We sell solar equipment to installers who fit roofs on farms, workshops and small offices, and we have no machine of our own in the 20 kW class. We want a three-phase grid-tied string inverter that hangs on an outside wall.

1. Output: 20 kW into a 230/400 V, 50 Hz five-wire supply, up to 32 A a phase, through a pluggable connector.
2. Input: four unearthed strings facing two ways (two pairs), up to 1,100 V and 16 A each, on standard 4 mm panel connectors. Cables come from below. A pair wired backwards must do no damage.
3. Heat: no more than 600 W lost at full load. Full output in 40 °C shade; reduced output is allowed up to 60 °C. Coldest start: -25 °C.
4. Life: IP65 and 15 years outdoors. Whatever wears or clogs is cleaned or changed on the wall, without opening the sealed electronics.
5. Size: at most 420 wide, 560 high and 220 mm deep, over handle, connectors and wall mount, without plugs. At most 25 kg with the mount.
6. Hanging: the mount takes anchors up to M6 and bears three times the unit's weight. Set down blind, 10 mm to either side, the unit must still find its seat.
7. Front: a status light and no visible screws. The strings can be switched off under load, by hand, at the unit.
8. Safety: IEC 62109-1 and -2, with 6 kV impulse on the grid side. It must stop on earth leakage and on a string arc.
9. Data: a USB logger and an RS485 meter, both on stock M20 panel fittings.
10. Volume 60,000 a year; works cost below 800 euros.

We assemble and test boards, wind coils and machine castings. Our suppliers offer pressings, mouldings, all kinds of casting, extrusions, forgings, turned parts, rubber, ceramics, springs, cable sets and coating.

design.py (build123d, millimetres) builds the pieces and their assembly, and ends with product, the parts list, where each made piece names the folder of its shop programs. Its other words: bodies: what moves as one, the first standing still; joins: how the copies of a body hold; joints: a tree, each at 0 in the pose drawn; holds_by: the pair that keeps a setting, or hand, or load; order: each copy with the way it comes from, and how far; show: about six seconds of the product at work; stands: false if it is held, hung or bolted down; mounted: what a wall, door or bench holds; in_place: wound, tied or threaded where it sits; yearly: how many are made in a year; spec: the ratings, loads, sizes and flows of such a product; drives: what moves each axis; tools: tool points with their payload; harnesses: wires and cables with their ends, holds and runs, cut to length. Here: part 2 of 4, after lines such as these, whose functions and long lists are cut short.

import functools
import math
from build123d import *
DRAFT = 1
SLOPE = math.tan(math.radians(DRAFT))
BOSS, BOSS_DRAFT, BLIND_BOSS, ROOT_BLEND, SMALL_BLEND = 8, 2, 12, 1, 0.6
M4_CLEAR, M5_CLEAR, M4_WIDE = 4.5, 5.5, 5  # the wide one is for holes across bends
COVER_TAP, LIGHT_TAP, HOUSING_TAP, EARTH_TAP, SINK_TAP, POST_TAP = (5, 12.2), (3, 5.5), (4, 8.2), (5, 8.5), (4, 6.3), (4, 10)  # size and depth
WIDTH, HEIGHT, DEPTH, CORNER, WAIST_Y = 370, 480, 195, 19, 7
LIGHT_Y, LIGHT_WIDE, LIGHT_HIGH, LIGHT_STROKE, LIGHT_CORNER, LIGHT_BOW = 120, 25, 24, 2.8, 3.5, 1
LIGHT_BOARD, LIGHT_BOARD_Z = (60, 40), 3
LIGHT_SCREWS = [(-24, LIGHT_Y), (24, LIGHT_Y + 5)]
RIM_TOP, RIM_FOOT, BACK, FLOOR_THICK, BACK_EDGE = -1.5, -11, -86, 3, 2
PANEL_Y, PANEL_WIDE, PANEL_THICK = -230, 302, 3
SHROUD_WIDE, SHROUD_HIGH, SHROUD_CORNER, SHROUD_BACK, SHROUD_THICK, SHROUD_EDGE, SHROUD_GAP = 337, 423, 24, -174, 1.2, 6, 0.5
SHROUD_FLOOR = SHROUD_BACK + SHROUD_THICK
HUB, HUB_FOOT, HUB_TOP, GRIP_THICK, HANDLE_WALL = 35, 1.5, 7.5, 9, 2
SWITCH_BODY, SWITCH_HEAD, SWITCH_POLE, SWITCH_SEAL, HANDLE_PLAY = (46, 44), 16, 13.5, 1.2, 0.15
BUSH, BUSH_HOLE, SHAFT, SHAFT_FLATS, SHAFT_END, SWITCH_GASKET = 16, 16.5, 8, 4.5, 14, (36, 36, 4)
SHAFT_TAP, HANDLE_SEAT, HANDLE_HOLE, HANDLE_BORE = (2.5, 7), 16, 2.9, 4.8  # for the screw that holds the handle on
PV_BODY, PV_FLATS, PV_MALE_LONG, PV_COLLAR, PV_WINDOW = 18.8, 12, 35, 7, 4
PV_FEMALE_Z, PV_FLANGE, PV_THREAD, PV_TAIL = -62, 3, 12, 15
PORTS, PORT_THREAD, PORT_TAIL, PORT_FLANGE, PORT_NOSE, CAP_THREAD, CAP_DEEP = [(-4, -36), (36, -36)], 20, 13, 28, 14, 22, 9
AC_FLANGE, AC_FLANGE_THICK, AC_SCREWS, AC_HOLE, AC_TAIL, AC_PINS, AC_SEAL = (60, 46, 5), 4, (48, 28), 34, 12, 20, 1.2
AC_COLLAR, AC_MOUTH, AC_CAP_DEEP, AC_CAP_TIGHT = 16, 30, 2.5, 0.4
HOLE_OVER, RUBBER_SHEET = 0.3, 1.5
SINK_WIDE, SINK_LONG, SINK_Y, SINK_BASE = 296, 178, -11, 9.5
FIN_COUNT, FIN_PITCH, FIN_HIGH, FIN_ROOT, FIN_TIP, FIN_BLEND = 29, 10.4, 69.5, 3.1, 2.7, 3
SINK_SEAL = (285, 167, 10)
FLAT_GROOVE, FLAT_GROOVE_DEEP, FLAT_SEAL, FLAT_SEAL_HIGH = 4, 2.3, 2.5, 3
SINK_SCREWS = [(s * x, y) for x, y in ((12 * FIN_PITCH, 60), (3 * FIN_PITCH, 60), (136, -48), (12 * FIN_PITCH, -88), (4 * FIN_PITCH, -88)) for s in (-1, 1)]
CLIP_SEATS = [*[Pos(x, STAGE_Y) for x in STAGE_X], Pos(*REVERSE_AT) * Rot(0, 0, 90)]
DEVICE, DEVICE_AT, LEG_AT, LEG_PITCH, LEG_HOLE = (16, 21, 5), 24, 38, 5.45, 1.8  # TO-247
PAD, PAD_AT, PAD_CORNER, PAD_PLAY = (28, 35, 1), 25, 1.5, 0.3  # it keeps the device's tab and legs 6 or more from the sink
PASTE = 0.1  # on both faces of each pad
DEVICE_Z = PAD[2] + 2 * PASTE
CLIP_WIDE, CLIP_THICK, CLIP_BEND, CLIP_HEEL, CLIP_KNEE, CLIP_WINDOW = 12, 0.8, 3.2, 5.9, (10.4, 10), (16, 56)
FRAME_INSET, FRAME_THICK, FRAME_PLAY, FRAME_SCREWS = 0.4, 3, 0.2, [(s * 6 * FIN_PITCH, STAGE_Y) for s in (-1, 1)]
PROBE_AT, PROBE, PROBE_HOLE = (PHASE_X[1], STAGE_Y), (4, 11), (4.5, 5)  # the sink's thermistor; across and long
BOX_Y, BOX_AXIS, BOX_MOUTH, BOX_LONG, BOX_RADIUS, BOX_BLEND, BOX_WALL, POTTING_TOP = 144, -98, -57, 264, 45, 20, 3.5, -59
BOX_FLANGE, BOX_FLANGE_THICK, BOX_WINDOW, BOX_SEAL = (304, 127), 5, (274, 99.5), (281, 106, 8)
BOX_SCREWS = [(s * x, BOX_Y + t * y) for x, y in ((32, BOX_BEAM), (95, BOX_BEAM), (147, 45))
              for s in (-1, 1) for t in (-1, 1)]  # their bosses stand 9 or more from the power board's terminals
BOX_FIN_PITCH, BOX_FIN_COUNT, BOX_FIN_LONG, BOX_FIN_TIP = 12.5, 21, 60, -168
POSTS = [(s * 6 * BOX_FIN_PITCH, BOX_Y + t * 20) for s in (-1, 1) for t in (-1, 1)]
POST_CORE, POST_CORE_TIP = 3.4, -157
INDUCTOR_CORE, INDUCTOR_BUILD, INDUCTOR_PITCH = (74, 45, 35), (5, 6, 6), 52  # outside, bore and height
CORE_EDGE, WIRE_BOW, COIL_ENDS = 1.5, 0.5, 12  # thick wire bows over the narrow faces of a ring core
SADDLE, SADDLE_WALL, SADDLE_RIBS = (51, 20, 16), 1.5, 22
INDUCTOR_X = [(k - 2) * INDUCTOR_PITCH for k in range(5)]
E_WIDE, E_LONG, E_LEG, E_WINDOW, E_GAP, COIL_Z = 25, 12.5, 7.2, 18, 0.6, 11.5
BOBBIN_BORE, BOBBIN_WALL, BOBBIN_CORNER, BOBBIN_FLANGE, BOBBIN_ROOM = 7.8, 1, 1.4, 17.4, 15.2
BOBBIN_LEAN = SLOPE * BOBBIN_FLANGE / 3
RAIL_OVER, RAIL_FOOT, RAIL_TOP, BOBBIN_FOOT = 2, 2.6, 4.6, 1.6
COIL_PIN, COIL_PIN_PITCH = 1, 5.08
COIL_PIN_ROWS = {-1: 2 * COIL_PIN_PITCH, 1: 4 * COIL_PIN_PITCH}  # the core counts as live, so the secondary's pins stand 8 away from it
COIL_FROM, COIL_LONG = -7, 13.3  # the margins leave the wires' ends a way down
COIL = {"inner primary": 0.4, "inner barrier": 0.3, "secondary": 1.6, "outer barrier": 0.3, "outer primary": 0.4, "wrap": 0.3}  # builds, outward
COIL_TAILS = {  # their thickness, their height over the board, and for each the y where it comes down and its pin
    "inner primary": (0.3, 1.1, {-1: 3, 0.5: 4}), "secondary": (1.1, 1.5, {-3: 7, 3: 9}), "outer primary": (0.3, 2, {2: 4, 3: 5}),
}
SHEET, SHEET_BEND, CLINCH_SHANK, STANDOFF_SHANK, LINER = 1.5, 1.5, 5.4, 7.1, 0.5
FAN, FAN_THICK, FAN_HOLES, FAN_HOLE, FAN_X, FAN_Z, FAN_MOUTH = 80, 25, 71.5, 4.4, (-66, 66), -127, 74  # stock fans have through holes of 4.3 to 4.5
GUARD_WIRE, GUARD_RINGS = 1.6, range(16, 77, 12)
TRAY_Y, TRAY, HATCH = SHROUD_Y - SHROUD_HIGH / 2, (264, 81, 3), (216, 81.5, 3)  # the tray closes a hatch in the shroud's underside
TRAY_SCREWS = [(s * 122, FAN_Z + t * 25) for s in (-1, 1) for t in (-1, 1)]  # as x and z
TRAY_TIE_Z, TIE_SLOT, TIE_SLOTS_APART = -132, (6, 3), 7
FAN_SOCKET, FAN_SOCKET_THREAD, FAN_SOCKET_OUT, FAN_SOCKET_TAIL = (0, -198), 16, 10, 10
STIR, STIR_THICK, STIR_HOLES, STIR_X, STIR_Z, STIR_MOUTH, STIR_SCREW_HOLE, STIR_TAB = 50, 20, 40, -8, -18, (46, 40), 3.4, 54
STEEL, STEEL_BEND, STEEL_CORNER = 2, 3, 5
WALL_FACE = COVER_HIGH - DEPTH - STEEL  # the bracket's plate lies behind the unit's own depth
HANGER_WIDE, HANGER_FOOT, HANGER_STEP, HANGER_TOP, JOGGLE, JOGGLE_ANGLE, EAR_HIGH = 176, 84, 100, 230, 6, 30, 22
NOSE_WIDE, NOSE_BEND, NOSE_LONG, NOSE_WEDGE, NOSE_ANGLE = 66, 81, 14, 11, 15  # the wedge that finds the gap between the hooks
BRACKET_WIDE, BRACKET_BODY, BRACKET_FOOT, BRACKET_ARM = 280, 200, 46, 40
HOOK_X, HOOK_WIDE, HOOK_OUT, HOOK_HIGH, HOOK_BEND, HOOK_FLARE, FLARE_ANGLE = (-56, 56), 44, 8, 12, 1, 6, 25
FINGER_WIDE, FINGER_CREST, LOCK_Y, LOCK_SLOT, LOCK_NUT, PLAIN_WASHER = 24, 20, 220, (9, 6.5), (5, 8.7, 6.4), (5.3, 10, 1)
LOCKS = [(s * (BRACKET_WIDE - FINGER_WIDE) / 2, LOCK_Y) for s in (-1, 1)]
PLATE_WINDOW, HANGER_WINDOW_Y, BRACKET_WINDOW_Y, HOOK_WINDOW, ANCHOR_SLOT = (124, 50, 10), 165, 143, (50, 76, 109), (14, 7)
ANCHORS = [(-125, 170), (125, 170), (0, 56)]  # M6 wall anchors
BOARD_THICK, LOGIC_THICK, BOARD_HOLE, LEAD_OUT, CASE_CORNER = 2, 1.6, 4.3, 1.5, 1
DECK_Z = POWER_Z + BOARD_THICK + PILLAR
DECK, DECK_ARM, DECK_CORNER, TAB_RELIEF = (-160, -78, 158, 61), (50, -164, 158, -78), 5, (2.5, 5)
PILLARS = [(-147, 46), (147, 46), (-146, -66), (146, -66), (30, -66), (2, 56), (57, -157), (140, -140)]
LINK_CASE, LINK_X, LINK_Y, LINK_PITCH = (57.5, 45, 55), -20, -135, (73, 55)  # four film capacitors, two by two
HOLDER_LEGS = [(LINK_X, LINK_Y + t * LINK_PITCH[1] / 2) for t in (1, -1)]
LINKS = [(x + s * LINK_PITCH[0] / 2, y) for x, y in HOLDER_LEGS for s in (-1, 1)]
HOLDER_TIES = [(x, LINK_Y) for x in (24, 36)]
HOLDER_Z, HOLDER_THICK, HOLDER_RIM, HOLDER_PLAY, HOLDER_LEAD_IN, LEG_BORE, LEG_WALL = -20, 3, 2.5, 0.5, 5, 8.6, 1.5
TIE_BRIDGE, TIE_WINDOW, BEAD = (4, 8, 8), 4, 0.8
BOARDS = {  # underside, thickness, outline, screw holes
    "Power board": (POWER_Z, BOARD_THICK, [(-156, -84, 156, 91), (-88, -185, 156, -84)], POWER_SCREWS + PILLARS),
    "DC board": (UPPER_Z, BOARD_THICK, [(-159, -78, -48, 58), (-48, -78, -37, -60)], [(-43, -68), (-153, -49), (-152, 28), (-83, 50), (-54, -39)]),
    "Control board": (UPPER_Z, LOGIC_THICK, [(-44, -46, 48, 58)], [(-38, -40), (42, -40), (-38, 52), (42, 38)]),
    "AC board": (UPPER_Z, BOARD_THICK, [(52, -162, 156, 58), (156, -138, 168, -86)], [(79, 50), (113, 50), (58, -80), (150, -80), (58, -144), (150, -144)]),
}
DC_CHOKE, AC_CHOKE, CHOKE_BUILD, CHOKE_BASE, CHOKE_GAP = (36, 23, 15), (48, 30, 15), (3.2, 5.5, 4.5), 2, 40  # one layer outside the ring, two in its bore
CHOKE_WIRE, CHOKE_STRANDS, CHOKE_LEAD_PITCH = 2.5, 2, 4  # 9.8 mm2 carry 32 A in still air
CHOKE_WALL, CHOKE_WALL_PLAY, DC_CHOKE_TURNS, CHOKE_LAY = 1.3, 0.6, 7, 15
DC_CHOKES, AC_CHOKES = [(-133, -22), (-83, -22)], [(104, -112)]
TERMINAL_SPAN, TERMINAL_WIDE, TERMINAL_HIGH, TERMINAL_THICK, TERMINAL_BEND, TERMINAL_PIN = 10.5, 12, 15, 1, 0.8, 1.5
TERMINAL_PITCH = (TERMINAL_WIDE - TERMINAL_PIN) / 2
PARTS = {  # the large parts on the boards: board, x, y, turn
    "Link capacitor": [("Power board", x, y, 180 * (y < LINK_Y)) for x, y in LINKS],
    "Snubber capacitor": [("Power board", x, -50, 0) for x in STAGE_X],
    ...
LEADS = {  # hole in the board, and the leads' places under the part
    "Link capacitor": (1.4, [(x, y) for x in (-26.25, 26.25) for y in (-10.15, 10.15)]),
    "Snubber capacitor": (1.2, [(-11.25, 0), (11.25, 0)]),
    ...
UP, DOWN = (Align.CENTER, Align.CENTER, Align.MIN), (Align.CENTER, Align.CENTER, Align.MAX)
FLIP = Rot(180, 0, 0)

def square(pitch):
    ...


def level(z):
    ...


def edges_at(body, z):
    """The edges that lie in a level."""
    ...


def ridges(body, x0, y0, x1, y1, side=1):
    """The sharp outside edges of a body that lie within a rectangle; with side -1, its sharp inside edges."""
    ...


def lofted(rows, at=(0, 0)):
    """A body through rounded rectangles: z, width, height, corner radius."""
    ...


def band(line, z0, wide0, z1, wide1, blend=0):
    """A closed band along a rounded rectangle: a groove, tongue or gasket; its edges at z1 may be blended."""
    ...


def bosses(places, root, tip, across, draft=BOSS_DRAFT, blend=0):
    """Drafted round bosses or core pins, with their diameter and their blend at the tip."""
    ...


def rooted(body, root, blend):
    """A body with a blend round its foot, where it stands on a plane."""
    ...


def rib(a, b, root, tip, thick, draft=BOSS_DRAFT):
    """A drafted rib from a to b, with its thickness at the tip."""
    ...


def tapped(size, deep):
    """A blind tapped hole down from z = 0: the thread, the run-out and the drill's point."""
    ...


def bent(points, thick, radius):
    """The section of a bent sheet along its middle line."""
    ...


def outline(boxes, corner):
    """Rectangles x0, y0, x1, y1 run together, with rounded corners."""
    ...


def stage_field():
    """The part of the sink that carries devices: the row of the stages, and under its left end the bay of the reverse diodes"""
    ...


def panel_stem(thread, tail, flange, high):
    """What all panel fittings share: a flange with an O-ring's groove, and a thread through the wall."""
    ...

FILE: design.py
def make_pv_female():
    """PV female, panel kind: barrel 8 x 22.5, step 9.2 x 4.5, two latch arms"""
    with BuildPart() as socket:
        add(panel_stem(PV_THREAD, PV_TAIL, PV_BODY, PV_FLANGE))
        with Locations((0, 0, PV_FLANGE)):
            Cylinder(4, 22.5, align=UP)
            Cylinder(4.6, 4.5, align=UP)
        with Locations((0, 0, PV_FLANGE + 22.5)):
            Hole(2.1, 18)
        with BuildSketch(Plane.XZ.shift_origin((0, 0, PV_FLANGE))):
            Polygon((6.3, 0), (7.7, 0), (7.7, 7.3), (8.7, 7.3), (7.3, 10.8), (6.3, 10.8), align=None)
            mirror(about=Plane.YZ)
        extrude(amount=2, both=True)
    return socket.part


# ---------------------------------------------------------------- cooling
def sink_section(stock=0.0):
    with BuildSketch(Plane.XZ) as profile:
        with Locations((0, stock)):
            Rectangle(SINK_WIDE, SINK_BASE + stock, align=(Align.CENTER, Align.MAX))
        with Locations((0, -SINK_BASE)), GridLocations(FIN_PITCH, 0, FIN_COUNT, 1):
            Polygon((-FIN_ROOT / 2, 0), (-FIN_TIP / 2, -FIN_HIGH), (FIN_TIP / 2, -FIN_HIGH), (FIN_ROOT / 2, 0), align=None)
        tips, roots, _ = (row.sort_by(Axis.X) for row in profile.vertices().group_by(Axis.Y))
        fillet([*tips, roots[1], roots[-2]], 0.8)
        fillet(profile.vertices().filter_by(lambda v: abs(v.Y + SINK_BASE) < 0.01 and abs(v.X) < FIN_PITCH * (FIN_COUNT - 1) / 2), FIN_BLEND)
    return profile.sketch


SINK_THREADS = [(x, y - SINK_Y) for x, y in SINK_SCREWS + FRAME_SCREWS + [(seat.position.X, seat.position.Y) for seat in CLIP_SEATS]]


def make_heat_sink():
    with BuildPart() as sink:
        extrude(sink_section(), amount=SINK_LONG / 2, both=True)
        add(band(SINK_SEAL, 0, FLAT_GROOVE, -FLAT_GROOVE_DEEP, FLAT_GROOVE), mode=Mode.SUBTRACT)
        with Locations(*SINK_THREADS):
            add(tapped(*SINK_TAP), mode=Mode.SUBTRACT)
        with Locations((PROBE_AT[0], PROBE_AT[1] - SINK_Y)):
            Hole(PROBE_HOLE[0] / 2, PROBE_HOLE[1])
    return sink.part


def flat_gasket(line):
    with BuildPart() as gasket:
        add(band(line, 0, FLAT_SEAL, FLAT_SEAL_HIGH, FLAT_SEAL))
    return gasket.part


def make_sink_gasket():
    return flat_gasket(SINK_SEAL)


def wafer(size, thick):
    with BuildPart() as layer:
        with BuildSketch():
            RectangleRounded(*size[:2], PAD_CORNER)
        extrude(amount=thick)
    return layer.part


def make_insulating_pad():
    """From junction to sink: 0.35 K/W in the case, 0.14 and 0.06 in the paste, 0.2 in the pad. At 38 W on a sink of 83 C a boost switch reaches 112 C."""
    return wafer(PAD, PAD[2])


def make_sink_paste():
    return wafer(PAD, PASTE)


def make_device_paste():
    return wafer(DEVICE, PASTE)


CLIP_ARM = [(CLIP_HEEL, CLIP_THICK / 2), CLIP_KNEE, (DEVICE_AT - 1, DEVICE_Z + DEVICE[2] + 0.2), (DEVICE_AT + 2.5, DEVICE_Z + DEVICE[2] + 1.4)]
CLIP_PATH = [(-y, z) for y, z in CLIP_ARM[::-1]] + CLIP_ARM


def make_device_clip():
    """A leaf spring that is screwed to the sink and presses a device with each end; its heels pass 0.8 over the pads' edges."""
    with BuildPart() as clip:
        extrude(Plane.YZ * bent(CLIP_PATH, CLIP_THICK, CLIP_BEND), amount=CLIP_WIDE / 2, both=True)
        Hole(M4_CLEAR / 2)
    return clip.part


def frame_pockets():
    """The pads' pockets in the frame's sole."""
    with BuildPart() as pockets:
        with BuildSketch(level(PASTE + PAD[2])), Locations(*CLIP_SEATS), GridLocations(0, 2 * PAD_AT, 1, 2):
            RectangleRounded(PAD[0] + 2 * PAD_PLAY, PAD[1] + 2 * PAD_PLAY, PAD_CORNER + PAD_PLAY)
        extrude(amount=-PASTE - PAD[2], taper=-5)
        fillet(edges_at(pockets, PASTE + PAD[2]), PAD_PLAY)
    return pockets.part


def make_device_frame():
    """The carrier on the sink. Its sole holds the pads; over them, each opening places two devices and their clip.
    The devices are clamped first, and the power board is then lowered over their legs and soldered, so that no joint carries their height's error."""
    with BuildPart() as opening:
        with BuildSketch() as seat:
            Rectangle(CLIP_WIDE + 2 * FRAME_PLAY, 2 * DEVICE_AT)
            with GridLocations(0, 2 * DEVICE_AT, 1, 2):
                Rectangle(DEVICE[0] + 2 * FRAME_PLAY, DEVICE[1] + 2 * FRAME_PLAY)
            fillet(seat.vertices(), SMALL_BLEND)
        extrude(amount=FRAME_THICK, taper=-DRAFT)
    with BuildPart() as frame:
        with BuildSketch():
            add(stage_field())
            offset(amount=-FRAME_INSET)
        extrude(amount=FRAME_THICK, taper=DRAFT)
        add(frame_pockets(), mode=Mode.SUBTRACT)
        with Locations(*CLIP_SEATS):
            add(opening.part, mode=Mode.SUBTRACT)
        for places, size in ((FRAME_SCREWS, M4_CLEAR), ([PROBE_AT], PROBE_HOLE[0] + 1)):
            with Locations(*places):
                Hole(size / 2)
    return frame.part


def make_fan_tray():
    """Carries the fans; with four screws out it comes down from the hanging unit, and the fins lie open for cleaning."""
    with BuildPart() as tray:
        with BuildSketch(Plane.XZ.offset(-TRAY_Y)):
            with Locations((0, FAN_Z)):
                RectangleRounded(*TRAY)
            with Locations(*[(x, FAN_Z) for x in FAN_X]):
                Circle(FAN_MOUTH / 2, mode=Mode.SUBTRACT)
                with Locations(*square(FAN_HOLES)):
                    Circle(M4_CLEAR / 2, mode=Mode.SUBTRACT)
            with Locations(*TRAY_SCREWS):
                Circle(M4_WIDE / 2, mode=Mode.SUBTRACT)
            with Locations((0, TRAY_TIE_Z)), GridLocations(TIE_SLOTS_APART, 0, 2, 1):
                SlotOverall(*TIE_SLOT, rotation=90, mode=Mode.SUBTRACT)  # for the tie round the fans' leads
        extrude(amount=SHEET)
    return tray.part


def make_fan_guard():
    """Wire rings welded on two crossed wires that end in eyes."""
    reach = FAN_HOLES / math.sqrt(2) - (M4_CLEAR + GUARD_WIRE) / 2
    with BuildPart() as guard:
        with Locations(*square(FAN_HOLES)):
            add(sleeve(M4_CLEAR, M4_CLEAR + 2 * GUARD_WIRE, GUARD_WIRE))
        with Locations(*[Pos(0, 0, GUARD_WIRE / 2) * Rot(0, 0, turn) * Rot(0, 90, 0) for turn in (45, -45)]):
            Box(GUARD_WIRE, GUARD_WIRE, 2 * reach)
        with Locations((0, 0, 1.25 * GUARD_WIRE)):
            for across in GUARD_RINGS:
                Torus(across / 2, GUARD_WIRE / 2)
    return guard.part


def fan_frame(size, thick, holes):
    """Blows toward z = 0, where its struts are. Its corners are of the ribbed kind, which a through screw doesn't crack."""
    with BuildPart() as frame:
        with BuildSketch(Plane.XY, level(thick - 6)):
            RectangleRounded(size, size, size / 20)
        extrude(amount=6)
        Cylinder(size / 2 - 0.2, thick, align=UP)
        Cylinder(size / 2 - 1.5, thick, align=UP, mode=Mode.SUBTRACT)
        with BuildSketch():
            Circle(size * 0.22)
            Rectangle(size - 2, 3, rotation=45)
            Rectangle(size - 2, 3, rotation=-45)
        extrude(amount=2.5)
        Cylinder(size * 0.17, thick - 6, align=UP)  # stator and bearing tube
        Cylinder(1.55, thick, align=UP, mode=Mode.SUBTRACT)
        with Locations(*square(holes)):
            Cylinder(FAN_HOLE / 2 + 1.5, thick, align=UP)
            Hole(FAN_HOLE / 2)
    return frame.part


def fan_rotor(size, thick, blades):
    hub, tip, middle = size * 0.22, size / 2 - 2.3, thick / 2 + 1.5
    with BuildPart() as blade:
        for radius, pitch in ((hub * 0.82, 55), (tip, 36)):
            with BuildSketch(Plane.YZ.offset(radius)), Locations((0, middle)):
                Rectangle(0.72 * radius / math.cos(math.radians(pitch)), 1.2, rotation=pitch)
        loft(ruled=True)
        Cylinder(tip, thick, align=UP, mode=Mode.INTERSECT)
    with BuildPart() as rotor:
        with Locations((0, 0, 3.5)):
            Cylinder(hub, thick - 4.5, align=UP)
        with PolarLocations(0, blades):
            add(blade.part)
        Cylinder(size * 0.17 + 0.5, thick - 4, align=UP, mode=Mode.SUBTRACT)
        with Locations((0, 0, 1)):
            Cylinder(1.5, thick - 4, align=UP)
    return rotor.part


def make_outer_fan():
    return fan_frame(FAN, FAN_THICK, FAN_HOLES)


def make_outer_fan_rotor():
    return fan_rotor(FAN, FAN_THICK, 7)


def make_inner_fan():
    return fan_frame(STIR, STIR_THICK, STIR_HOLES)


def make_inner_fan_rotor():
    return fan_rotor(STIR, STIR_THICK, 5)


# ---------------------------------------------------------------- magnetics
BOX_POSTS = [(x, y - BOX_Y) for x, y in POSTS]


def trough(grow, top, lean):
    """The room for the inductors, or grown by its wall: half an octagon along x with drafted sides and ends."""
    radius, half, out = BOX_RADIUS + grow, BOX_LONG / 2 + grow, (top - BOX_AXIS) * lean
    flat = radius * math.tan(math.pi / 8)
    side = [(radius + out, top), (radius - flat * lean, BOX_AXIS - flat), (flat, BOX_AXIS - radius)]
    with BuildPart() as body:
        with BuildSketch(Plane.YZ):
            with BuildLine():
                FilletPolyline(*side, *[(-y, z) for y, z in side[::-1]], radius=BOX_BLEND + grow)
                Line((-radius - out, top), side[0])
            make_face()
        extrude(amount=BOX_LONG, both=True)
        with BuildSketch(Plane.XZ):
            low = half - radius * lean
            Polygon((-low, BOX_AXIS - radius - 1), (low, BOX_AXIS - radius - 1), (half + out, top), (-half - out, top), align=None)
        extrude(amount=BOX_LONG, both=True, mode=Mode.INTERSECT)
    return body.part


def box_outside():
    """What lies behind the housing: flange, trough, fins and the hanger's posts."""
    under = BACK - BOX_FLANGE_THICK
    with BuildPart() as box:
        add(trough(BOX_WALL, under, SLOPE))
        fillet(box.edges().filter_by(lambda edge: abs(edge.center().X) > BOX_LONG / 2 and edge.center().Z < under - 1), 4)
        add(lofted([(BACK, *BOX_FLANGE, 8), (under, BOX_FLANGE[0] - 0.2, BOX_FLANGE[1] - 0.2, 7.9)]))
        fillet(box.faces().filter_by(Plane.XY).sort_by(Axis.Z)[1].inner_wires()[0].edges(), 1.5)
        fin = rib((0, -BOX_FIN_LONG / 2), (0, BOX_FIN_LONG / 2), BOX_AXIS - 30, BOX_FIN_TIP, 2, 1.5)
        posts = bosses(BOX_POSTS, BOX_AXIS - 30, SHROUD_FLOOR, BOSS, DRAFT)
        add([posts, *(GridLocations(BOX_FIN_PITCH, 0, BOX_FIN_COUNT, 1) * fin)])
        fillet(box.edges(Select.NEW).filter_by_position(Axis.Z, BOX_AXIS - BOX_RADIUS - BOX_WALL - 0.01, BOX_AXIS), ROOT_BLEND)
    return box.part


def box_collar():
    long, wide = BOX_LONG + 2 * BOX_WALL + 1, 2 * (BOX_RADIUS + BOX_WALL) + 1
    return rooted(lofted([(BACK, long, wide, 5), (BOX_MOUTH, long - 1.2, wide - 1.2, 4.4)]), level(BACK), SMALL_BLEND)


def box_room():
    with BuildPart() as room:
        add(trough(0, BOX_MOUTH, SLOPE))
        fillet(room.edges().filter_by(lambda edge: abs(edge.center().X) > BOX_LONG / 3 and edge.center().Z < BOX_MOUTH - 1), 1.5)
        add(bosses(BOX_POSTS, BOX_AXIS - 30, POST_CORE_TIP, POST_CORE, 3, SMALL_BLEND))  # the posts' roots are cored out
    return room.part


def box_groove():
    return band(BOX_SEAL, BACK, FLAT_GROOVE + 0.2, BACK - FLAT_GROOVE_DEEP, FLAT_GROOVE - 0.2, SMALL_BLEND)


def make_inductor_box():
    with BuildPart() as box:
        add([box_outside(), box_collar()])
        add([box_room(), box_groove()], mode=Mode.SUBTRACT)
        with Locations(*[(x, y - BOX_Y, BACK) for x, y in BOX_SCREWS]):
            Hole(M4_CLEAR / 2, BOX_FLANGE_THICK)
        with Locations(*[Pos(*at, SHROUD_FLOOR) * FLIP for at in BOX_POSTS]):
            add(tapped(*POST_TAP), mode=Mode.SUBTRACT)
    return box.part


def make_box_gasket():
    return flat_gasket(BOX_SEAL)


def toroid(core, build=None, arc=360, hollow=True):
    """A ring core about z, or with a build (outside, inside, on the faces) the winding round it."""
    outside, bore, high = core
    wide, middle = (outside - bore) / 2, (outside + bore) / 4
    with BuildPart() as ring:
        with BuildSketch(Plane.XZ.rotated((0, 0, -arc / 2))):
            if build:
                with Locations((middle + (build[0] - build[1]) / 2, 0)):
                    RectangleRounded(wide + build[0] + build[1], high + 2 * build[2], CORE_EDGE + build[0])
            with Locations((middle, 0)):
                bow = WIRE_BOW if build else 0
                RectangleRounded(wide, high + 2 * bow, CORE_EDGE + bow, mode=Mode.SUBTRACT if build and hollow else Mode.ADD)
        revolve(revolution_arc=arc)
    return ring.part


def make_inductor_core():
    """Fe-Si-Al powder of the high-bias kind, permeability 60; not plain iron. Its ripple loss is 13 W in a boost stage (32 kHz), 3 W in a phase (20 kHz)."""
    return toroid(INDUCTOR_CORE)


def make_inductor_winding():
    """46 turns of three 2 mm wires: 0.43 mH without current, 0.27 mH at 32 A and 0.20 mH at the phases' crest of 45 A."""
    with BuildPart() as winding:
        add(toroid(INDUCTOR_CORE, INDUCTOR_BUILD))
        with Locations((-INDUCTOR_CORE[0] / 2, 0, -COIL_ENDS)):  # the turns part where the start comes up from the first layer
            Box(3 * INDUCTOR_BUILD[0], 3, 6, mode=Mode.SUBTRACT)
    return winding.part


INDUCTORS = [Pos(x, 0, BOX_AXIS) * Rot(0, 90, 0) for x in INDUCTOR_X]
SADDLES = [Pos(x, 0, BOX_AXIS - BOX_RADIUS) for x in INDUCTOR_X]


def make_inductor_saddle():
    """Holds a winding off the box's floor and apart from its neighbours until the potting has cured."""
    long, wide, high = SADDLE
    with BuildPart() as saddle:
        add([rib((x, 2 - wide / 2), (x, wide / 2 - 2), 0, high / 2, SADDLE_WALL - 0.5, DRAFT) for x in (-SADDLE_RIBS / 2, SADDLE_RIBS / 2)])
        with Locations(Pos(0, 0, BOX_RADIUS) * Rot(0, 90, 0)):
            Cylinder(INDUCTOR_CORE[0] / 2 + INDUCTOR_BUILD[0], long, mode=Mode.SUBTRACT)
        with BuildSketch():
            RectangleRounded(long, wide, 1)
        extrude(amount=SADDLE_WALL)
        add([rib((x, 3 - wide / 2), (x, wide / 2 - 3), 0, high, SADDLE_WALL - 0.4, DRAFT) for x in (1 - long / 2, long / 2 - 1)])
    return saddle.part


def make_potting():
    with BuildPart() as potting:
        add(box_room())
        split(bisect_by=level(POTTING_TOP), keep=Keep.BOTTOM)
        with Locations(*INDUCTORS):
            add(toroid(INDUCTOR_CORE, INDUCTOR_BUILD, hollow=False), mode=Mode.SUBTRACT)
        with Locations(*SADDLES):
            add(make_inductor_saddle(), mode=Mode.SUBTRACT)
    return potting.part


def choke_leads(core, windings, which=None):
    """Where the wires of a choke's windings come down through its base and the board."""
    radius, half = (core[0] + CHOKE_BUILD[0]) / 2, 180 / windings - CHOKE_GAP / 2 - 6
    turns = [math.radians(360 / windings * k + s * half) - s * strand * CHOKE_LEAD_PITCH / radius
             for k in which or range(windings) for s in (-1, 1) for strand in range(CHOKE_STRANDS)]
    return [(radius * math.cos(t), radius * math.sin(t)) for t in turns]


def choke_middle(core):
    return CHOKE_BASE + CHOKE_BUILD[2] + core[2] / 2


def choke_winding(core, windings):
    with BuildPart() as winding:
        add(toroid(core, CHOKE_BUILD, 360 / windings - CHOKE_GAP))
        with Locations(*choke_leads(core, windings, [0])):
            Cylinder(CHOKE_WIRE / 2, choke_middle(core) + BOARD_THICK + LEAD_OUT, align=DOWN)
    return winding.part


def choke_base(core, windings):
    """A disc that spaces the leads, with walls that rise through the ring and keep the windings apart."""
    reach, top = core[1] / 2 - CHOKE_WALL_PLAY, 2 * choke_middle(core) - CHOKE_BASE
    with BuildPart() as base:
        with BuildSketch(level(top)) as walls:
            with PolarLocations(0, windings, 180 / windings):
                Rectangle(reach, CHOKE_WALL, align=(Align.MIN, Align.CENTER))
            fillet(walls.vertices(), SMALL_BLEND)
        extrude(amount=CHOKE_BASE - top, taper=-DRAFT / 2)
        Cylinder(core[0] / 2 + CHOKE_BUILD[0] + 2.3, CHOKE_BASE, align=UP)
        fillet(base.faces().filter_by(Plane.XY).sort_by(Axis.Z)[1].inner_wires()[0].edges(), SMALL_BLEND)
        with Locations(*choke_leads(core, windings)):
            Hole(CHOKE_WIRE / 2 + 0.1)
    return base.part


def make_dc_choke_core():
    return toroid(DC_CHOKE)


def make_dc_choke_winding():
    """7 turns, 0.4 mH, right-handed; the furrows between the turns show their lay."""
    step = (180 - CHOKE_GAP) / DC_CHOKE_TURNS
    with BuildPart() as winding:
        add(choke_winding(DC_CHOKE, 2))
        with BuildSketch(level(DC_CHOKE[2] / 2 + CHOKE_BUILD[2])):
            with PolarLocations((DC_CHOKE[0] + DC_CHOKE[1]) / 4, DC_CHOKE_TURNS - 1, step * (1 - DC_CHOKE_TURNS / 2), step * (DC_CHOKE_TURNS - 1)):
                Rectangle(3 * CHOKE_BUILD[1], 0.5, rotation=CHOKE_LAY)
        extrude(amount=-0.4, mode=Mode.SUBTRACT)
    return winding.part


def make_dc_choke_counter_winding():
    """The same, left-handed: the string's current goes out and back the same way round the ring, and so cancels in it."""
    with BuildPart() as winding:
        add(make_dc_choke_winding())
        mirror(about=Plane.XZ, mode=Mode.REPLACE)
    return winding.part


def make_dc_choke_base():
    return choke_base(DC_CHOKE, 2)


def make_ac_choke_core():
    return toroid(AC_CHOKE)


def make_ac_choke_winding():
    """6 turns, 0.4 mH. The three are wound in the same hand, so that the phases' currents cancel in the core."""
    return choke_winding(AC_CHOKE, 3)


def make_ac_choke_base():
    return choke_base(AC_CHOKE, 3)


def e_core(stock=0.0):
    """Stands on its back; the legs' ends are ground, the middle one short by half the air gap."""
    with BuildPart() as core:
        with BuildSketch(Plane.YZ) as side:
            Rectangle(E_WIDE, E_LONG + stock, align=(Align.CENTER, Align.MIN))
            with Locations((0, E_LONG)):
                Rectangle(E_WINDOW, E_WINDOW, mode=Mode.SUBTRACT)
            Rectangle(E_LEG, E_LONG - E_GAP / 2 + stock, align=(Align.CENTER, Align.MIN))
            fillet(side.vertices().filter_by(lambda corner: corner.Y < E_LONG / 2), 0.4)
        extrude(amount=E_LEG / 2, both=True)
    return core.part


def make_flyback_core():
    return e_core()


def bobbin_bore(side, long=BOBBIN_FLANGE / 2 + 1):
    """Half of the way for the cores' middle legs, drafted toward one end."""
    with BuildPart() as bore:
        with BuildSketch(Plane.YZ), Locations((0, COIL_Z)):
            RectangleRounded(BOBBIN_BORE, BOBBIN_BORE, (BOBBIN_BORE - E_LEG) / 2)
        extrude(amount=side * long, taper=-DRAFT / 2)
    return bore.part


def bobbin_body():
    """A square tube between two flanges; under each flange a rail with five pins stands on two feet."""
    inner, half, lean, tube = BOBBIN_ROOM / 2, BOBBIN_FLANGE / 2, BOBBIN_LEAN, BOBBIN_BORE + 2 * BOBBIN_WALL
    with BuildPart() as bobbin:
        with BuildSketch(Plane.XZ):
            Polygon((inner + lean, RAIL_FOOT), (half, RAIL_FOOT), (half - 2 * lean, COIL_Z + half), (inner + lean, COIL_Z + half), (inner, COIL_Z), align=None)
            mirror(about=Plane.YZ)
        extrude(amount=half, both=True)
        with BuildSketch(Plane.YZ), Locations((0, COIL_Z)):
            RectangleRounded(tube, tube, BOBBIN_CORNER)
        extrude(amount=inner + lean, both=True)
        fillet(ridges(bobbin, -half, -half, half, half, -1), SMALL_BLEND / 2)
        with BuildSketch(level(RAIL_FOOT)):
            for s, row in COIL_PIN_ROWS.items():
                with Locations((s * (row + RAIL_OVER + inner + lean) / 2, 0)):
                    RectangleRounded(row + RAIL_OVER - inner - lean, E_WIDE, SMALL_BLEND)
        extrude(amount=RAIL_TOP - RAIL_FOOT)
        add(bosses([(s * (row + RAIL_OVER - 1.3), t * 1.5 * COIL_PIN_PITCH) for s, row in COIL_PIN_ROWS.items() for t in (-1, 1)], RAIL_FOOT, 0, BOBBIN_FOOT))
        fillet(ridges(bobbin, -E_WIDE, -E_WIDE, E_WIDE, E_WIDE, -1).filter_by(lambda edge: edge.length > 2 * BOBBIN_WALL), SMALL_BLEND / 2)
    return bobbin.part


def make_flyback_bobbin():
    with BuildPart() as bobbin:
        add(bobbin_body())
        add([bobbin_bore(-1), bobbin_bore(1)], mode=Mode.SUBTRACT)
        with Locations(*LEADS["Flyback bobbin"][1]):
            Hole(COIL_PIN / 2)  # the pins are moulded in
    return bobbin.part


COIL_PIN_LONG = RAIL_TOP + BOARD_THICK + LEAD_OUT


def make_flyback_pin():
    with BuildPart() as pin:
        Cylinder(COIL_PIN / 2, COIL_PIN_LONG, align=DOWN)
    return pin.part


def coil_layer(name):
    """A layer of the flyback's coil. A winding's ends go down beside the flange, under the rail and round their pins."""
    under = sum(list(COIL.values())[:list(COIL).index(name)])
    eye, build = BOBBIN_BORE + 2 * (BOBBIN_WALL + under), COIL[name]
    thick, high, tails = COIL_TAILS.get(name, (0, 0, {}))
    with BuildPart() as layer:
        with BuildSketch(Plane.YZ.offset(COIL_FROM)), Locations((0, COIL_Z)):
            RectangleRounded(eye + 2 * build, eye + 2 * build, BOBBIN_CORNER + under + build)
            RectangleRounded(eye, eye, BOBBIN_CORNER + under, mode=Mode.SUBTRACT)
        extrude(amount=COIL_LONG)
        for y, number in tails.items():
            pin, z = LEADS["Flyback bobbin"][1][number - 1], COIL_Z - (eye + build) / 2
            x = math.copysign((BOBBIN_ROOM - thick) / 2, pin[0])
            with BuildLine() as way_down:
                FilletPolyline((x / 2, y, z), (x, y, z), (x, y, high), (*pin, high), radius=0.8 * thick)
            with BuildSketch(Plane.YZ.offset(x / 2)), Locations((y, z)):
                Circle(thick / 2)
            sweep(path=way_down.wire())
            with Locations((*pin, high)):
                Cylinder(COIL_PIN / 2 + thick, thick + 0.4)
                Cylinder(COIL_PIN / 2 + 0.02, thick + 0.4, mode=Mode.SUBTRACT)
    return layer.part


def make_flyback_inner_primary():
    """45 turns from the switch's drain. With the outer 45 and the air gap they give 1.05 mH: 35 W at 1 A and 68 kHz."""
    return coil_layer("inner primary")


def make_flyback_inner_barrier():
    return coil_layer("inner barrier")


def make_flyback_secondary():
    """9 turns of triple insulated wire for 12 V; between the primary's halves they leak little."""
    return coil_layer("secondary")


def make_flyback_outer_barrier():
    return coil_layer("outer barrier")


def make_flyback_outer_primary():
    return coil_layer("outer primary")


def make_flyback_wrap():
    return coil_layer("wrap")


# ---------------------------------------------------------------- boards and their deck
CHOKES = {"DC board": (DC_CHOKE, 2, DC_CHOKES), "AC board": (AC_CHOKE, 3, AC_CHOKES)}
UPPER_BOARDS = ("DC board", "Control board", "AC board")

STANDOFFS = [at for name in UPPER_BOARDS for at in BOARDS[name][3]]


def board_top(name):
    return BOARDS[name][0] + BOARDS[name][1]


def lead_holes(name):
    """Drill and place of each lead of the large parts on a board."""
    holes = [(LEADS[kind][0], (Pos(x, y) * Rot(0, 0, turn) * Pos(*lead)).position)
             for kind, places in PARTS.items() for board, x, y, turn in places if board == name for lead in LEADS[kind][1]]
    if name in CHOKES:
        core, windings, places = CHOKES[name]
        holes += [(CHOKE_WIRE + 0.3, Vector(x + u, y + v)) for x, y in places for u, v in choke_leads(core, windings)]
    if name == "Power board":
        holes += [(LEG_HOLE, (seat * Pos(k * LEG_PITCH, LEG_AT - DEVICE_AT)).position)
                  for seats, legs in ((BOOST_SWITCHES + BRIDGE_SWITCHES, (-1, 0, 1)), (BOOST_DIODES + REVERSE_DIODES, (-1, 1))) for seat in seats for k in legs]
        holes += [(LEADS["Sink thermistor"][0], Vector(PROBE_AT) + lead) for lead in LEADS["Sink thermistor"][1]]
    return [(drill, (at.X, at.Y)) for drill, at in holes]


def bare_board(name):
    _, thick, boxes, screws = BOARDS[name]
    holes = lead_holes(name) + [(BOARD_HOLE, at) for at in screws]
    with BuildPart() as board:
        with BuildSketch():
            add(outline(boxes, 3))
            for drill in {d for d, _ in holes}:
                with Locations(*[at for d, at in holes if d == drill]):
                    Circle(drill / 2, mode=Mode.SUBTRACT)
            if name == "Power board":
                with Locations(*CLIP_SEATS):
                    RectangleRounded(*CLIP_WINDOW, 2, mode=Mode.SUBTRACT)
        extrude(amount=thick)
    return board.part


# Each clip holds two devices head to head: a boost switch and its diode, an outer and an inner switch of the T-type bridge, or the two reverse diodes
DEVICE_SEATS = [seat * Rot(0, 0, turn) * Pos(0, DEVICE_AT, BACK + DEVICE_Z) for seat in CLIP_SEATS for turn in (0, 180)]
BOOST_SWITCHES, BOOST_DIODES, BRIDGE_SWITCHES, REVERSE_DIODES = DEVICE_SEATS[1:4:2], DEVICE_SEATS[0:4:2], DEVICE_SEATS[4:-2], DEVICE_SEATS[-2:]


def make_power_board():
    return bare_board("Power board")


def make_dc_board():
    return bare_board("DC board")


def make_ac_board():
    return bare_board("AC board")


def make_control_board():
    return bare_board("Control board")


def make_light_board():
    with BuildPart() as board:
        with BuildSketch():
            RectangleRounded(*LIGHT_BOARD, 3)
            with Locations(*[(x, y - LIGHT_Y) for x, y in LIGHT_SCREWS]):
                Circle(1.6, mode=Mode.SUBTRACT)
        extrude(amount=LOGIC_THICK)
    return board.part


TERMINAL_PATH = [(s * TERMINAL_SPAN / 2, z) for s in (-1, 1) for z in (-BOARD_THICK - LEAD_OUT, TERMINAL_HIGH - TERMINAL_THICK / 2)[::-s]]


def make_terminal():
    """A bridge of strip with six solder pins, and a hole for the clinch nut that takes a ring lug M4: 24 mm2 for 32 A."""
    with BuildPart() as terminal:
        extrude(Plane.XZ * bent(TERMINAL_PATH, TERMINAL_THICK, TERMINAL_BEND), amount=TERMINAL_WIDE / 2, both=True)
        with BuildSketch(Plane.YZ), GridLocations(TERMINAL_PITCH, 0, 2, 1):
            RectangleRounded(TERMINAL_PITCH - TERMINAL_PIN, TERMINAL_HIGH, TERMINAL_THICK / 2, align=(Align.CENTER, Align.MAX))
        extrude(amount=TERMINAL_SPAN, both=True, mode=Mode.SUBTRACT)
        Hole(CLINCH_SHANK / 2)
    return terminal.part


def holder_bores():
    """The legs' hollows, down which the board's screws go."""
    seat = board_top("Power board") + LEG_WALL
    return [bosses(HOLDER_LEGS, HOLDER_Z, seat, LEG_BORE, DRAFT / 2), bosses(HOLDER_LEGS, seat, seat - LEG_WALL, M4_CLEAR)]


def holder_windows():
    """The ways for the cable ties; each goes on through the plate, so that the mould needs no slide."""
    wide, _, high = TIE_BRIDGE
    return [lofted([(HOLDER_Z - HOLDER_THICK, wide + 2, TIE_WINDOW + 1.2, 0.9), (HOLDER_Z + high - 2, wide + 0.8, TIE_WINDOW, 0.3)], at) for at in HOLDER_TIES]


def holder_opening():
    """A capacitor's way through the holder's plate, down from z = 0, with its lead-in."""
    with BuildPart() as opening:
        with BuildSketch():
            RectangleRounded(LINK_CASE[0] + 2 * HOLDER_PLAY, LINK_CASE[1] + 2 * HOLDER_PLAY, CASE_CORNER + HOLDER_PLAY)
        extrude(amount=-HOLDER_THICK, taper=-HOLDER_LEAD_IN)
    return opening.part


def make_capacitor_holder():
    """A grid round the heads of the link capacitors: it stands them upright for soldering, and beads of resin then fix them in it against shaking.
    Two bridges hold the ports' leads over them."""
    rim, (wide, long, high) = HOLDER_PLAY + HOLDER_RIM, TIE_BRIDGE
    with BuildPart() as holder:
        with BuildSketch(level(HOLDER_Z)), Locations((LINK_X, LINK_Y)):
            RectangleRounded(*[pitch + case + 2 * rim for pitch, case in zip(LINK_PITCH, LINK_CASE)], CASE_CORNER + rim)
        extrude(amount=-HOLDER_THICK, taper=DRAFT)
        with Locations(*[(*at, HOLDER_Z) for at in LINKS]):
            add(holder_opening(), mode=Mode.SUBTRACT)
        add(bosses(HOLDER_LEGS, HOLDER_Z, board_top("Power board"), LEG_BORE + 2 * LEG_WALL, DRAFT / 2))
        fillet(holder.edges(Select.NEW), SMALL_BLEND)
        add([lofted([(HOLDER_Z, wide + 0.3, long + 0.3, 0.75), (HOLDER_Z + high, wide, long, 0.6)], at) for at in HOLDER_TIES])
        add(holder_bores() + holder_windows(), mode=Mode.SUBTRACT)
    return holder.part


def make_capacitor_bead():
    """Staking resin, run round a soldered capacitor: it fills the play in the holder's opening, whatever the case's size."""
    long, wide, _ = LINK_CASE
    with BuildPart() as bead:
        add(holder_opening())
        with BuildSketch():
            RectangleRounded(long + 2 * BEAD, wide + 2 * BEAD, CASE_CORNER + BEAD)
        extrude(amount=BEAD)
        with BuildSketch():
            RectangleRounded(long, wide, CASE_CORNER)
        extrude(amount=HOLDER_THICK, both=True, mode=Mode.SUBTRACT)
    return bead.part


TAB_PATH = [(DECK[1] + TAB_RELIEF[1] + 1, SHEET / 2), (DECK[1] + SHEET / 2, SHEET / 2), (DECK[1] + SHEET / 2, STIR_Z - DECK_Z + STIR / 2)]


def make_deck():
    """The shield over the power stage; it carries the three upper boards and, on a tab, the inner fan."""
    with BuildPart() as deck:
        with BuildSketch():
            add(outline([DECK, DECK_ARM], DECK_CORNER))
            with Locations((STIR_X, DECK[1])):
                RectangleRounded(STIR_TAB + 2 * TAB_RELIEF[0], 2 * TAB_RELIEF[1], 0.8, mode=Mode.SUBTRACT)
            for places, size in ((PILLARS, M4_WIDE), (STANDOFFS, STANDOFF_SHANK)):
                with Locations(*places):
                    Circle(size / 2, mode=Mode.SUBTRACT)
        extrude(amount=SHEET)
        extrude(Plane.YZ.offset(STIR_X) * bent(TAB_PATH, SHEET, SHEET_BEND), amount=STIR_TAB / 2, both=True)
        fillet(deck.edges().filter_by(Axis.Y).group_by(Axis.Z)[-1], DECK_CORNER)
        with BuildSketch(Plane.XZ.offset(-DECK[1])), Locations((STIR_X, STIR_Z - DECK_Z)):
            SlotOverall(*STIR_MOUTH)
            with Locations(*square(STIR_HOLES)):
                Circle(STIR_SCREW_HOLE / 2)
        extrude(amount=-SHEET, mode=Mode.SUBTRACT)
    return deck.part


LINER_NOTCH, LINER_HOLES = (STIR_TAB + 8, 6, 2), ((PILLARS, 8.5), (STANDOFFS, STANDOFF_SHANK + 0.5))


def make_deck_liner():
    with BuildPart() as liner:
        with BuildSketch():
            add(outline([DECK, DECK_ARM], DECK_CORNER))
            with Locations((STIR_X, DECK[1])):
                RectangleRounded(LINER_NOTCH[0], 2 * LINER_NOTCH[1], LINER_NOTCH[2], mode=Mode.SUBTRACT)
            for places, size in LINER_HOLES:
                with Locations(*places):
                    Circle(size / 2, mode=Mode.SUBTRACT)
        extrude(amount=LINER)
    return liner.part


# ---------------------------------------------------------------- wall mounting
HANGER_FACE = SHROUD_BACK - STEEL
TONGUE_Z, PLATE_Z, HOOK_Z, CREST_Z = HANGER_FACE + STEEL / 2 - JOGGLE, WALL_FACE + STEEL / 2, WALL_FACE + HOOK_OUT - STEEL / 2, HANGER_FACE - STEEL / 2
ARM_LOW, ARM_HIGH = (ANCHORS[0][1] + s * BRACKET_ARM / 2 for s in (-1, 1))


def slanted(y, z, long, angle):
    return y + long * math.cos(math.radians(angle)), z + long * math.sin(math.radians(angle))


# The middle lines of the bent sheets, as y and z
TONGUE_PATH = [slanted(NOSE_BEND, TONGUE_Z, NOSE_LONG, 180 - NOSE_ANGLE), (NOSE_BEND, TONGUE_Z), (HANGER_STEP, TONGUE_Z),
               (HANGER_STEP + JOGGLE / math.tan(math.radians(JOGGLE_ANGLE)), TONGUE_Z + JOGGLE), (HANGER_TOP, TONGUE_Z + JOGGLE)]
HOOK_PATH = [(HOOK_WINDOW[1] - 2, PLATE_Z), (HANGER_FOOT - STEEL / 2, PLATE_Z), (HANGER_FOOT - STEEL / 2, HOOK_Z),
             (HANGER_FOOT + HOOK_HIGH, HOOK_Z), slanted(HANGER_FOOT + HOOK_HIGH, HOOK_Z, HOOK_FLARE, FLARE_ANGLE)]
FINGER_PATH = [(ARM_HIGH - 2 * STEEL_CORNER, PLATE_Z), (LOCK_Y - FINGER_CREST / 2 - CREST_Z + PLATE_Z, PLATE_Z), (LOCK_Y - FINGER_CREST / 2, CREST_Z),
               (LOCK_Y + FINGER_CREST / 2, CREST_Z), (LOCK_Y + FINGER_CREST / 2 + CREST_Z - PLATE_Z, PLATE_Z)]
# The right halves of the two plates' outlines, upward: x, y and the corner's radius. The hanger's begins beyond its nose
HANGER_SIDE = [(NOSE_WIDE / 2, BRACKET_FOOT, STEEL), (NOSE_WIDE / 2, HANGER_FOOT, HOOK_BEND),
               *[(wide / 2, y, STEEL_CORNER) for wide, y in ((HANGER_WIDE, HANGER_FOOT), (HANGER_WIDE, HANGER_TOP - EAR_HIGH),
                                                             (BRACKET_WIDE, HANGER_TOP - EAR_HIGH), (BRACKET_WIDE, HANGER_TOP))]]
BRACKET_SIDE = [(wide / 2, y, STEEL_CORNER) for wide, y in ((BRACKET_BODY, BRACKET_FOOT), (BRACKET_BODY, ARM_LOW), (BRACKET_WIDE, ARM_LOW), (BRACKET_WIDE, ARM_HIGH))]


def both_sides(half):
    return [[x, y, corner] for x, y, corner in half] + [[-x, y, corner] for x, y, corner in half[::-1]]


def wall_plate(side, window_y, slots, slot):
    """What hanger and bracket share, seen from the front: an outline, a window and slots for screws."""
    with BuildSketch() as plate:
        Polygon(*[(x, y) for x, y, _ in both_sides(side)], align=None)
        for x, y, corner in both_sides(side):
            fillet(plate.vertices().sort_by_distance((x, y))[0], corner)
        with Locations((0, window_y)):
            RectangleRounded(*PLATE_WINDOW, mode=Mode.SUBTRACT)
        with Locations(*slots):
            SlotOverall(*slot, mode=Mode.SUBTRACT)
    return plate.sketch


def sheet_corners(body, y0, y1):
    """The edges that go through the steel's thickness, between two heights."""
    return body.edges().filter_by(lambda edge: abs(edge.length - STEEL) < 0.01 and y0 < edge.center().Y < y1)


def make_hanger():
    """Slides down the bracket from above. Its nose is turned up, so that it rides over the bracket's upper edge;
    it takes up 12 to either side, and brings the slots in the ears over the bracket's nuts."""
    with BuildPart() as hanger:
        extrude(Plane.YZ * bent(TONGUE_PATH, STEEL, STEEL_BEND), amount=BRACKET_WIDE, both=True)
        extrude(wall_plate(HANGER_SIDE, HANGER_WINDOW_Y, LOCKS, LOCK_SLOT), amount=DEPTH, dir=(0, 0, -1), mode=Mode.INTERSECT)
        chamfer(sheet_corners(hanger, 0, NOSE_BEND - STEEL), NOSE_WEDGE)
        fillet(sheet_corners(hanger, 0, NOSE_BEND - STEEL), STEEL)
        with Locations(*[(*at, SHROUD_BACK) for at in POSTS]):
            Hole(M4_WIDE / 2, STEEL)
    return hanger.part


def make_wall_bracket():
    """The hanger's tongue stands in two flared hooks that are formed out of the plate, and nothing else stands in its way down.
    The lock screws' nuts sit under two arched fingers, 28 to the sides of that way; their ramps shed whatever is set down on them."""
    wide, y0, y1 = HOOK_WINDOW
    with BuildPart() as bracket:
        with BuildSketch(level(WALL_FACE)):
            add(wall_plate(BRACKET_SIDE, BRACKET_WINDOW_Y, ANCHORS, ANCHOR_SLOT))
            with Locations(*[(x, (y0 + y1) / 2) for x in HOOK_X]):
                RectangleRounded(wide, y1 - y0, 1, mode=Mode.SUBTRACT)
        extrude(amount=STEEL)
        for x in HOOK_X:
            extrude(Plane.YZ.offset(x) * bent(HOOK_PATH, STEEL, HOOK_BEND), amount=HOOK_WIDE / 2, both=True)
        for x, _ in LOCKS:
            extrude(Plane.YZ.offset(x) * bent(FINGER_PATH, STEEL, STEEL_BEND), amount=FINGER_WIDE / 2, both=True)
            fillet(bracket.edges().filter_by(Axis.Z).sort_by_distance((x - math.copysign(FINGER_WIDE / 2, x), ARM_HIGH, PLATE_Z))[0], STEEL_CORNER)
        fillet(sheet_corners(bracket, LOCK_Y + FINGER_CREST / 2 + STEEL_BEND, HEIGHT), STEEL)
        with Locations(*[(*at, HANGER_FACE) for at in LOCKS]):
            Hole(LOCK_NUT[2] / 2, STEEL)
    return bracket.part


# ---------------------------------------------------------------- bought units
def pole(k):
    """The middle of the switch's k-th contact deck, along its shaft."""
    return -PANEL_THICK - SWITCH_SEAL - SWITCH_HEAD - (k + 0.5) * SWITCH_POLE


def pole_clamps(k):
    """A pole's two clamps for strings, below, and its one clamp above; their screws all face the cover."""
    half = SWITCH_BODY[0] / 2
    return [(-half, -16, pole(k)), (-half, -8, pole(k)), (half, -18.5, pole(k))]


def make_dc_switch():
    front = -PANEL_THICK - SWITCH_SEAL
    with BuildPart() as switch:
        with BuildSketch(level(front)):
            RectangleRounded(SWITCH_BODY[0] - 2, SWITCH_BODY[1] - 2, 2)
        extrude(amount=-SWITCH_HEAD - 4 * SWITCH_POLE)
        for top, long in [(front, SWITCH_HEAD - 0.5)] + [(pole(k) + SWITCH_POLE / 2 - 0.5, SWITCH_POLE - 1) for k in range(4)]:
            with BuildSketch(level(top)):
                RectangleRounded(*SWITCH_BODY, 2)
            extrude(amount=-long)
        with Locations((0, 0, front)):
            Cylinder(BUSH / 2, HUB_TOP - 2.5 - front, align=UP)
        Cylinder(SHAFT / 2 + 0.05, 2 * (SWITCH_HEAD - front), mode=Mode.SUBTRACT)
        with Locations(*[Pos(*at) * Rot(0, 90, 0) for k in range(4) for at in pole_clamps(k)]):
            Box(5, 5, 8, mode=Mode.SUBTRACT)
        for k in range(4):  # the ways to the clamps' screws
            with Locations(*[Pos(x + inset, -SWITCH_BODY[1] / 2, z) * Rot(90, 0, 0) for (x, _, z), inset in zip(pole_clamps(k), (6.5, 11.5, -6.5))]):
                Cylinder(2, 6, mode=Mode.SUBTRACT)
    return switch.part


def make_switch_shaft():
    with BuildPart() as shaft:
        with Locations((0, 0, SHAFT_END)):
            Cylinder(SHAFT / 2, SHAFT_END + PANEL_THICK + SWITCH_SEAL + SWITCH_HEAD, align=DOWN)
            with GridLocations(0, SHAFT_FLATS + 2, 1, 2):
                Box(SHAFT, 2, SHAFT_END - HUB_TOP + 2, align=DOWN, mode=Mode.SUBTRACT)
        chamfer(shaft.edges().group_by(Axis.Z)[-1], 0.5)
        with Locations((0, 0, SHAFT_END)):
            Hole(SHAFT_TAP[0] / 2, SHAFT_TAP[1])
    return shaft.part


def make_switch_gasket():
    with BuildPart() as gasket:
        with BuildSketch():
            RectangleRounded(*SWITCH_GASKET)
            Circle(BUSH_HOLE / 2, mode=Mode.SUBTRACT)
        extrude(amount=RUBBER_SHEET)
    return gasket.part


def ac_flange():
    with BuildSketch() as flange:
        RectangleRounded(*AC_FLANGE)
        with GridLocations(*AC_SCREWS, 2, 2):
            Circle(M4_CLEAR / 2, mode=Mode.SUBTRACT)
    return flange.sketch


def ac_pin(k):
    turn = math.radians(72 * k)
    return AC_PINS / 2 * math.cos(turn), AC_PINS / 2 * math.sin(turn)


def make_ac_socket():
    """Five poles; the installer's plug, with its cable gland, locks on the collar."""
    with BuildPart() as socket:
        extrude(ac_flange(), amount=AC_FLANGE_THICK)
        Cylinder(AC_HOLE / 2 + 1, AC_COLLAR, align=UP)
        Cylinder(AC_HOLE / 2 - 0.5, AC_TAIL, align=DOWN)
        with Locations((0, 0, 11)):
            Box(6, AC_HOLE + 6, 3)
        with Locations((0, 0, AC_FLANGE_THICK / 2)):
            Cylinder(AC_MOUTH / 2, AC_COLLAR, align=UP, mode=Mode.SUBTRACT)
            with Locations(*[ac_pin(k) for k in range(5)]):
                Cylinder(2, 11, align=UP)
            with Locations((AC_MOUTH / 2, 0)):
                Box(3, 3, 11, align=UP)
        with Locations(*[(*ac_pin(k), -AC_TAIL) for k in range(5)]):
            Hole(2.5, 4)
    return socket.part


def make_ac_socket_cap():
    """Pushed into the socket's mouth, it keeps the pins dry until the plug goes on."""
    with BuildPart() as cap:
        with BuildSketch():
            Circle(AC_HOLE / 2 + 1)
            with Locations((AC_HOLE / 2, 0)):
                SlotOverall(14, 9)
        extrude(amount=2)
        with BuildSketch():
            Circle(AC_MOUTH / 2 + AC_CAP_TIGHT)
            Circle(AC_MOUTH / 2 - 2, mode=Mode.SUBTRACT)
        extrude(amount=-AC_CAP_DEEP)
        chamfer(cap.edges().group_by(Axis.Z)[0].sort_by(SortBy.RADIUS)[-1], 2 * AC_CAP_TIGHT)
    return cap.part


def make_ac_socket_gasket():
    with BuildPart() as gasket:
        extrude(ac_flange(), amount=RUBBER_SHEET)
        Hole(AC_HOLE / 2)
    return gasket.part


def port(mouth):
    with BuildPart() as socket:
        add(panel_stem(PORT_THREAD, PORT_TAIL, PORT_FLANGE, PV_FLANGE))
        with Locations((0, 0, PORT_NOSE)):
            Cylinder(CAP_THREAD / 2, PORT_NOSE - PV_FLANGE, align=DOWN)
        extrude(level(PORT_NOSE) * mouth, amount=-10, mode=Mode.SUBTRACT)
    return socket.part


def make_port_cap():
    """Seals on the nose of a port that is not in use."""
    with BuildPart() as cap:
        with BuildSketch(level(-CAP_DEEP)):
            Circle(CAP_THREAD / 2 + 2.5)
            with PolarLocations(CAP_THREAD / 2 + 3, 16):
                Circle(1.2, mode=Mode.SUBTRACT)
        extrude(amount=CAP_DEEP + 2)
        Cylinder(CAP_THREAD / 2, CAP_DEEP, align=DOWN, mode=Mode.SUBTRACT)
    return cap.part


def make_logger_port():
    with BuildSketch() as mouth:  # USB A
        Rectangle(12.5, 5.1)
        with Locations((0, 1)):
            Rectangle(11, 1.8, mode=Mode.SUBTRACT)
    return port(mouth.sketch)


def make_meter_port():
    with BuildSketch() as mouth:
        Circle(8)
        with PolarLocations(4, 6):
            Circle(0.75, mode=Mode.SUBTRACT)
    return port(mouth.sketch)


def make_breather():
    """Thread M12 x 1.5; the membrane lies under the cap."""
    with BuildPart() as breather:
        add(panel_stem(PV_THREAD, 10, 17, PV_FLANGE))
        with BuildSketch(level(PV_FLANGE)):
            RegularPolygon(8, 6, major_radius=False)
        extrude(amount=4.5)
        with Locations((0, 0, 5.5)):
            Cylinder(3, 20, align=DOWN, mode=Mode.SUBTRACT)
            Box(3, 20, 1.5, align=DOWN, mode=Mode.SUBTRACT)
        with Locations((0, 0, PV_FLANGE)):
            Cylinder(3, 1, align=DOWN)
    return breather.part


def make_fan_socket():
    """Round socket M12, A-coded, eight poles: the fan tray comes off without opening the sealed room.
    It is put through the floor from inside, so its potted leads and their plug pass no hole."""
    long = FLOOR_THICK + FAN_SOCKET_OUT
    with BuildPart() as socket:
        add(panel_stem(FAN_SOCKET_THREAD, long, 22, PV_FLANGE))
        with BuildSketch(level(PV_FLANGE)):
            RegularPolygon(8.5, 6, major_radius=False)
        extrude(amount=FAN_SOCKET_TAIL - PV_FLANGE)
        with BuildSketch(level(-long)):
            Circle(6)
            Circle(4, mode=Mode.SUBTRACT)
            Circle(0.45)
            with PolarLocations(2.75, 7):
                Circle(0.45)
        extrude(amount=9.5, mode=Mode.SUBTRACT)
    return socket.part
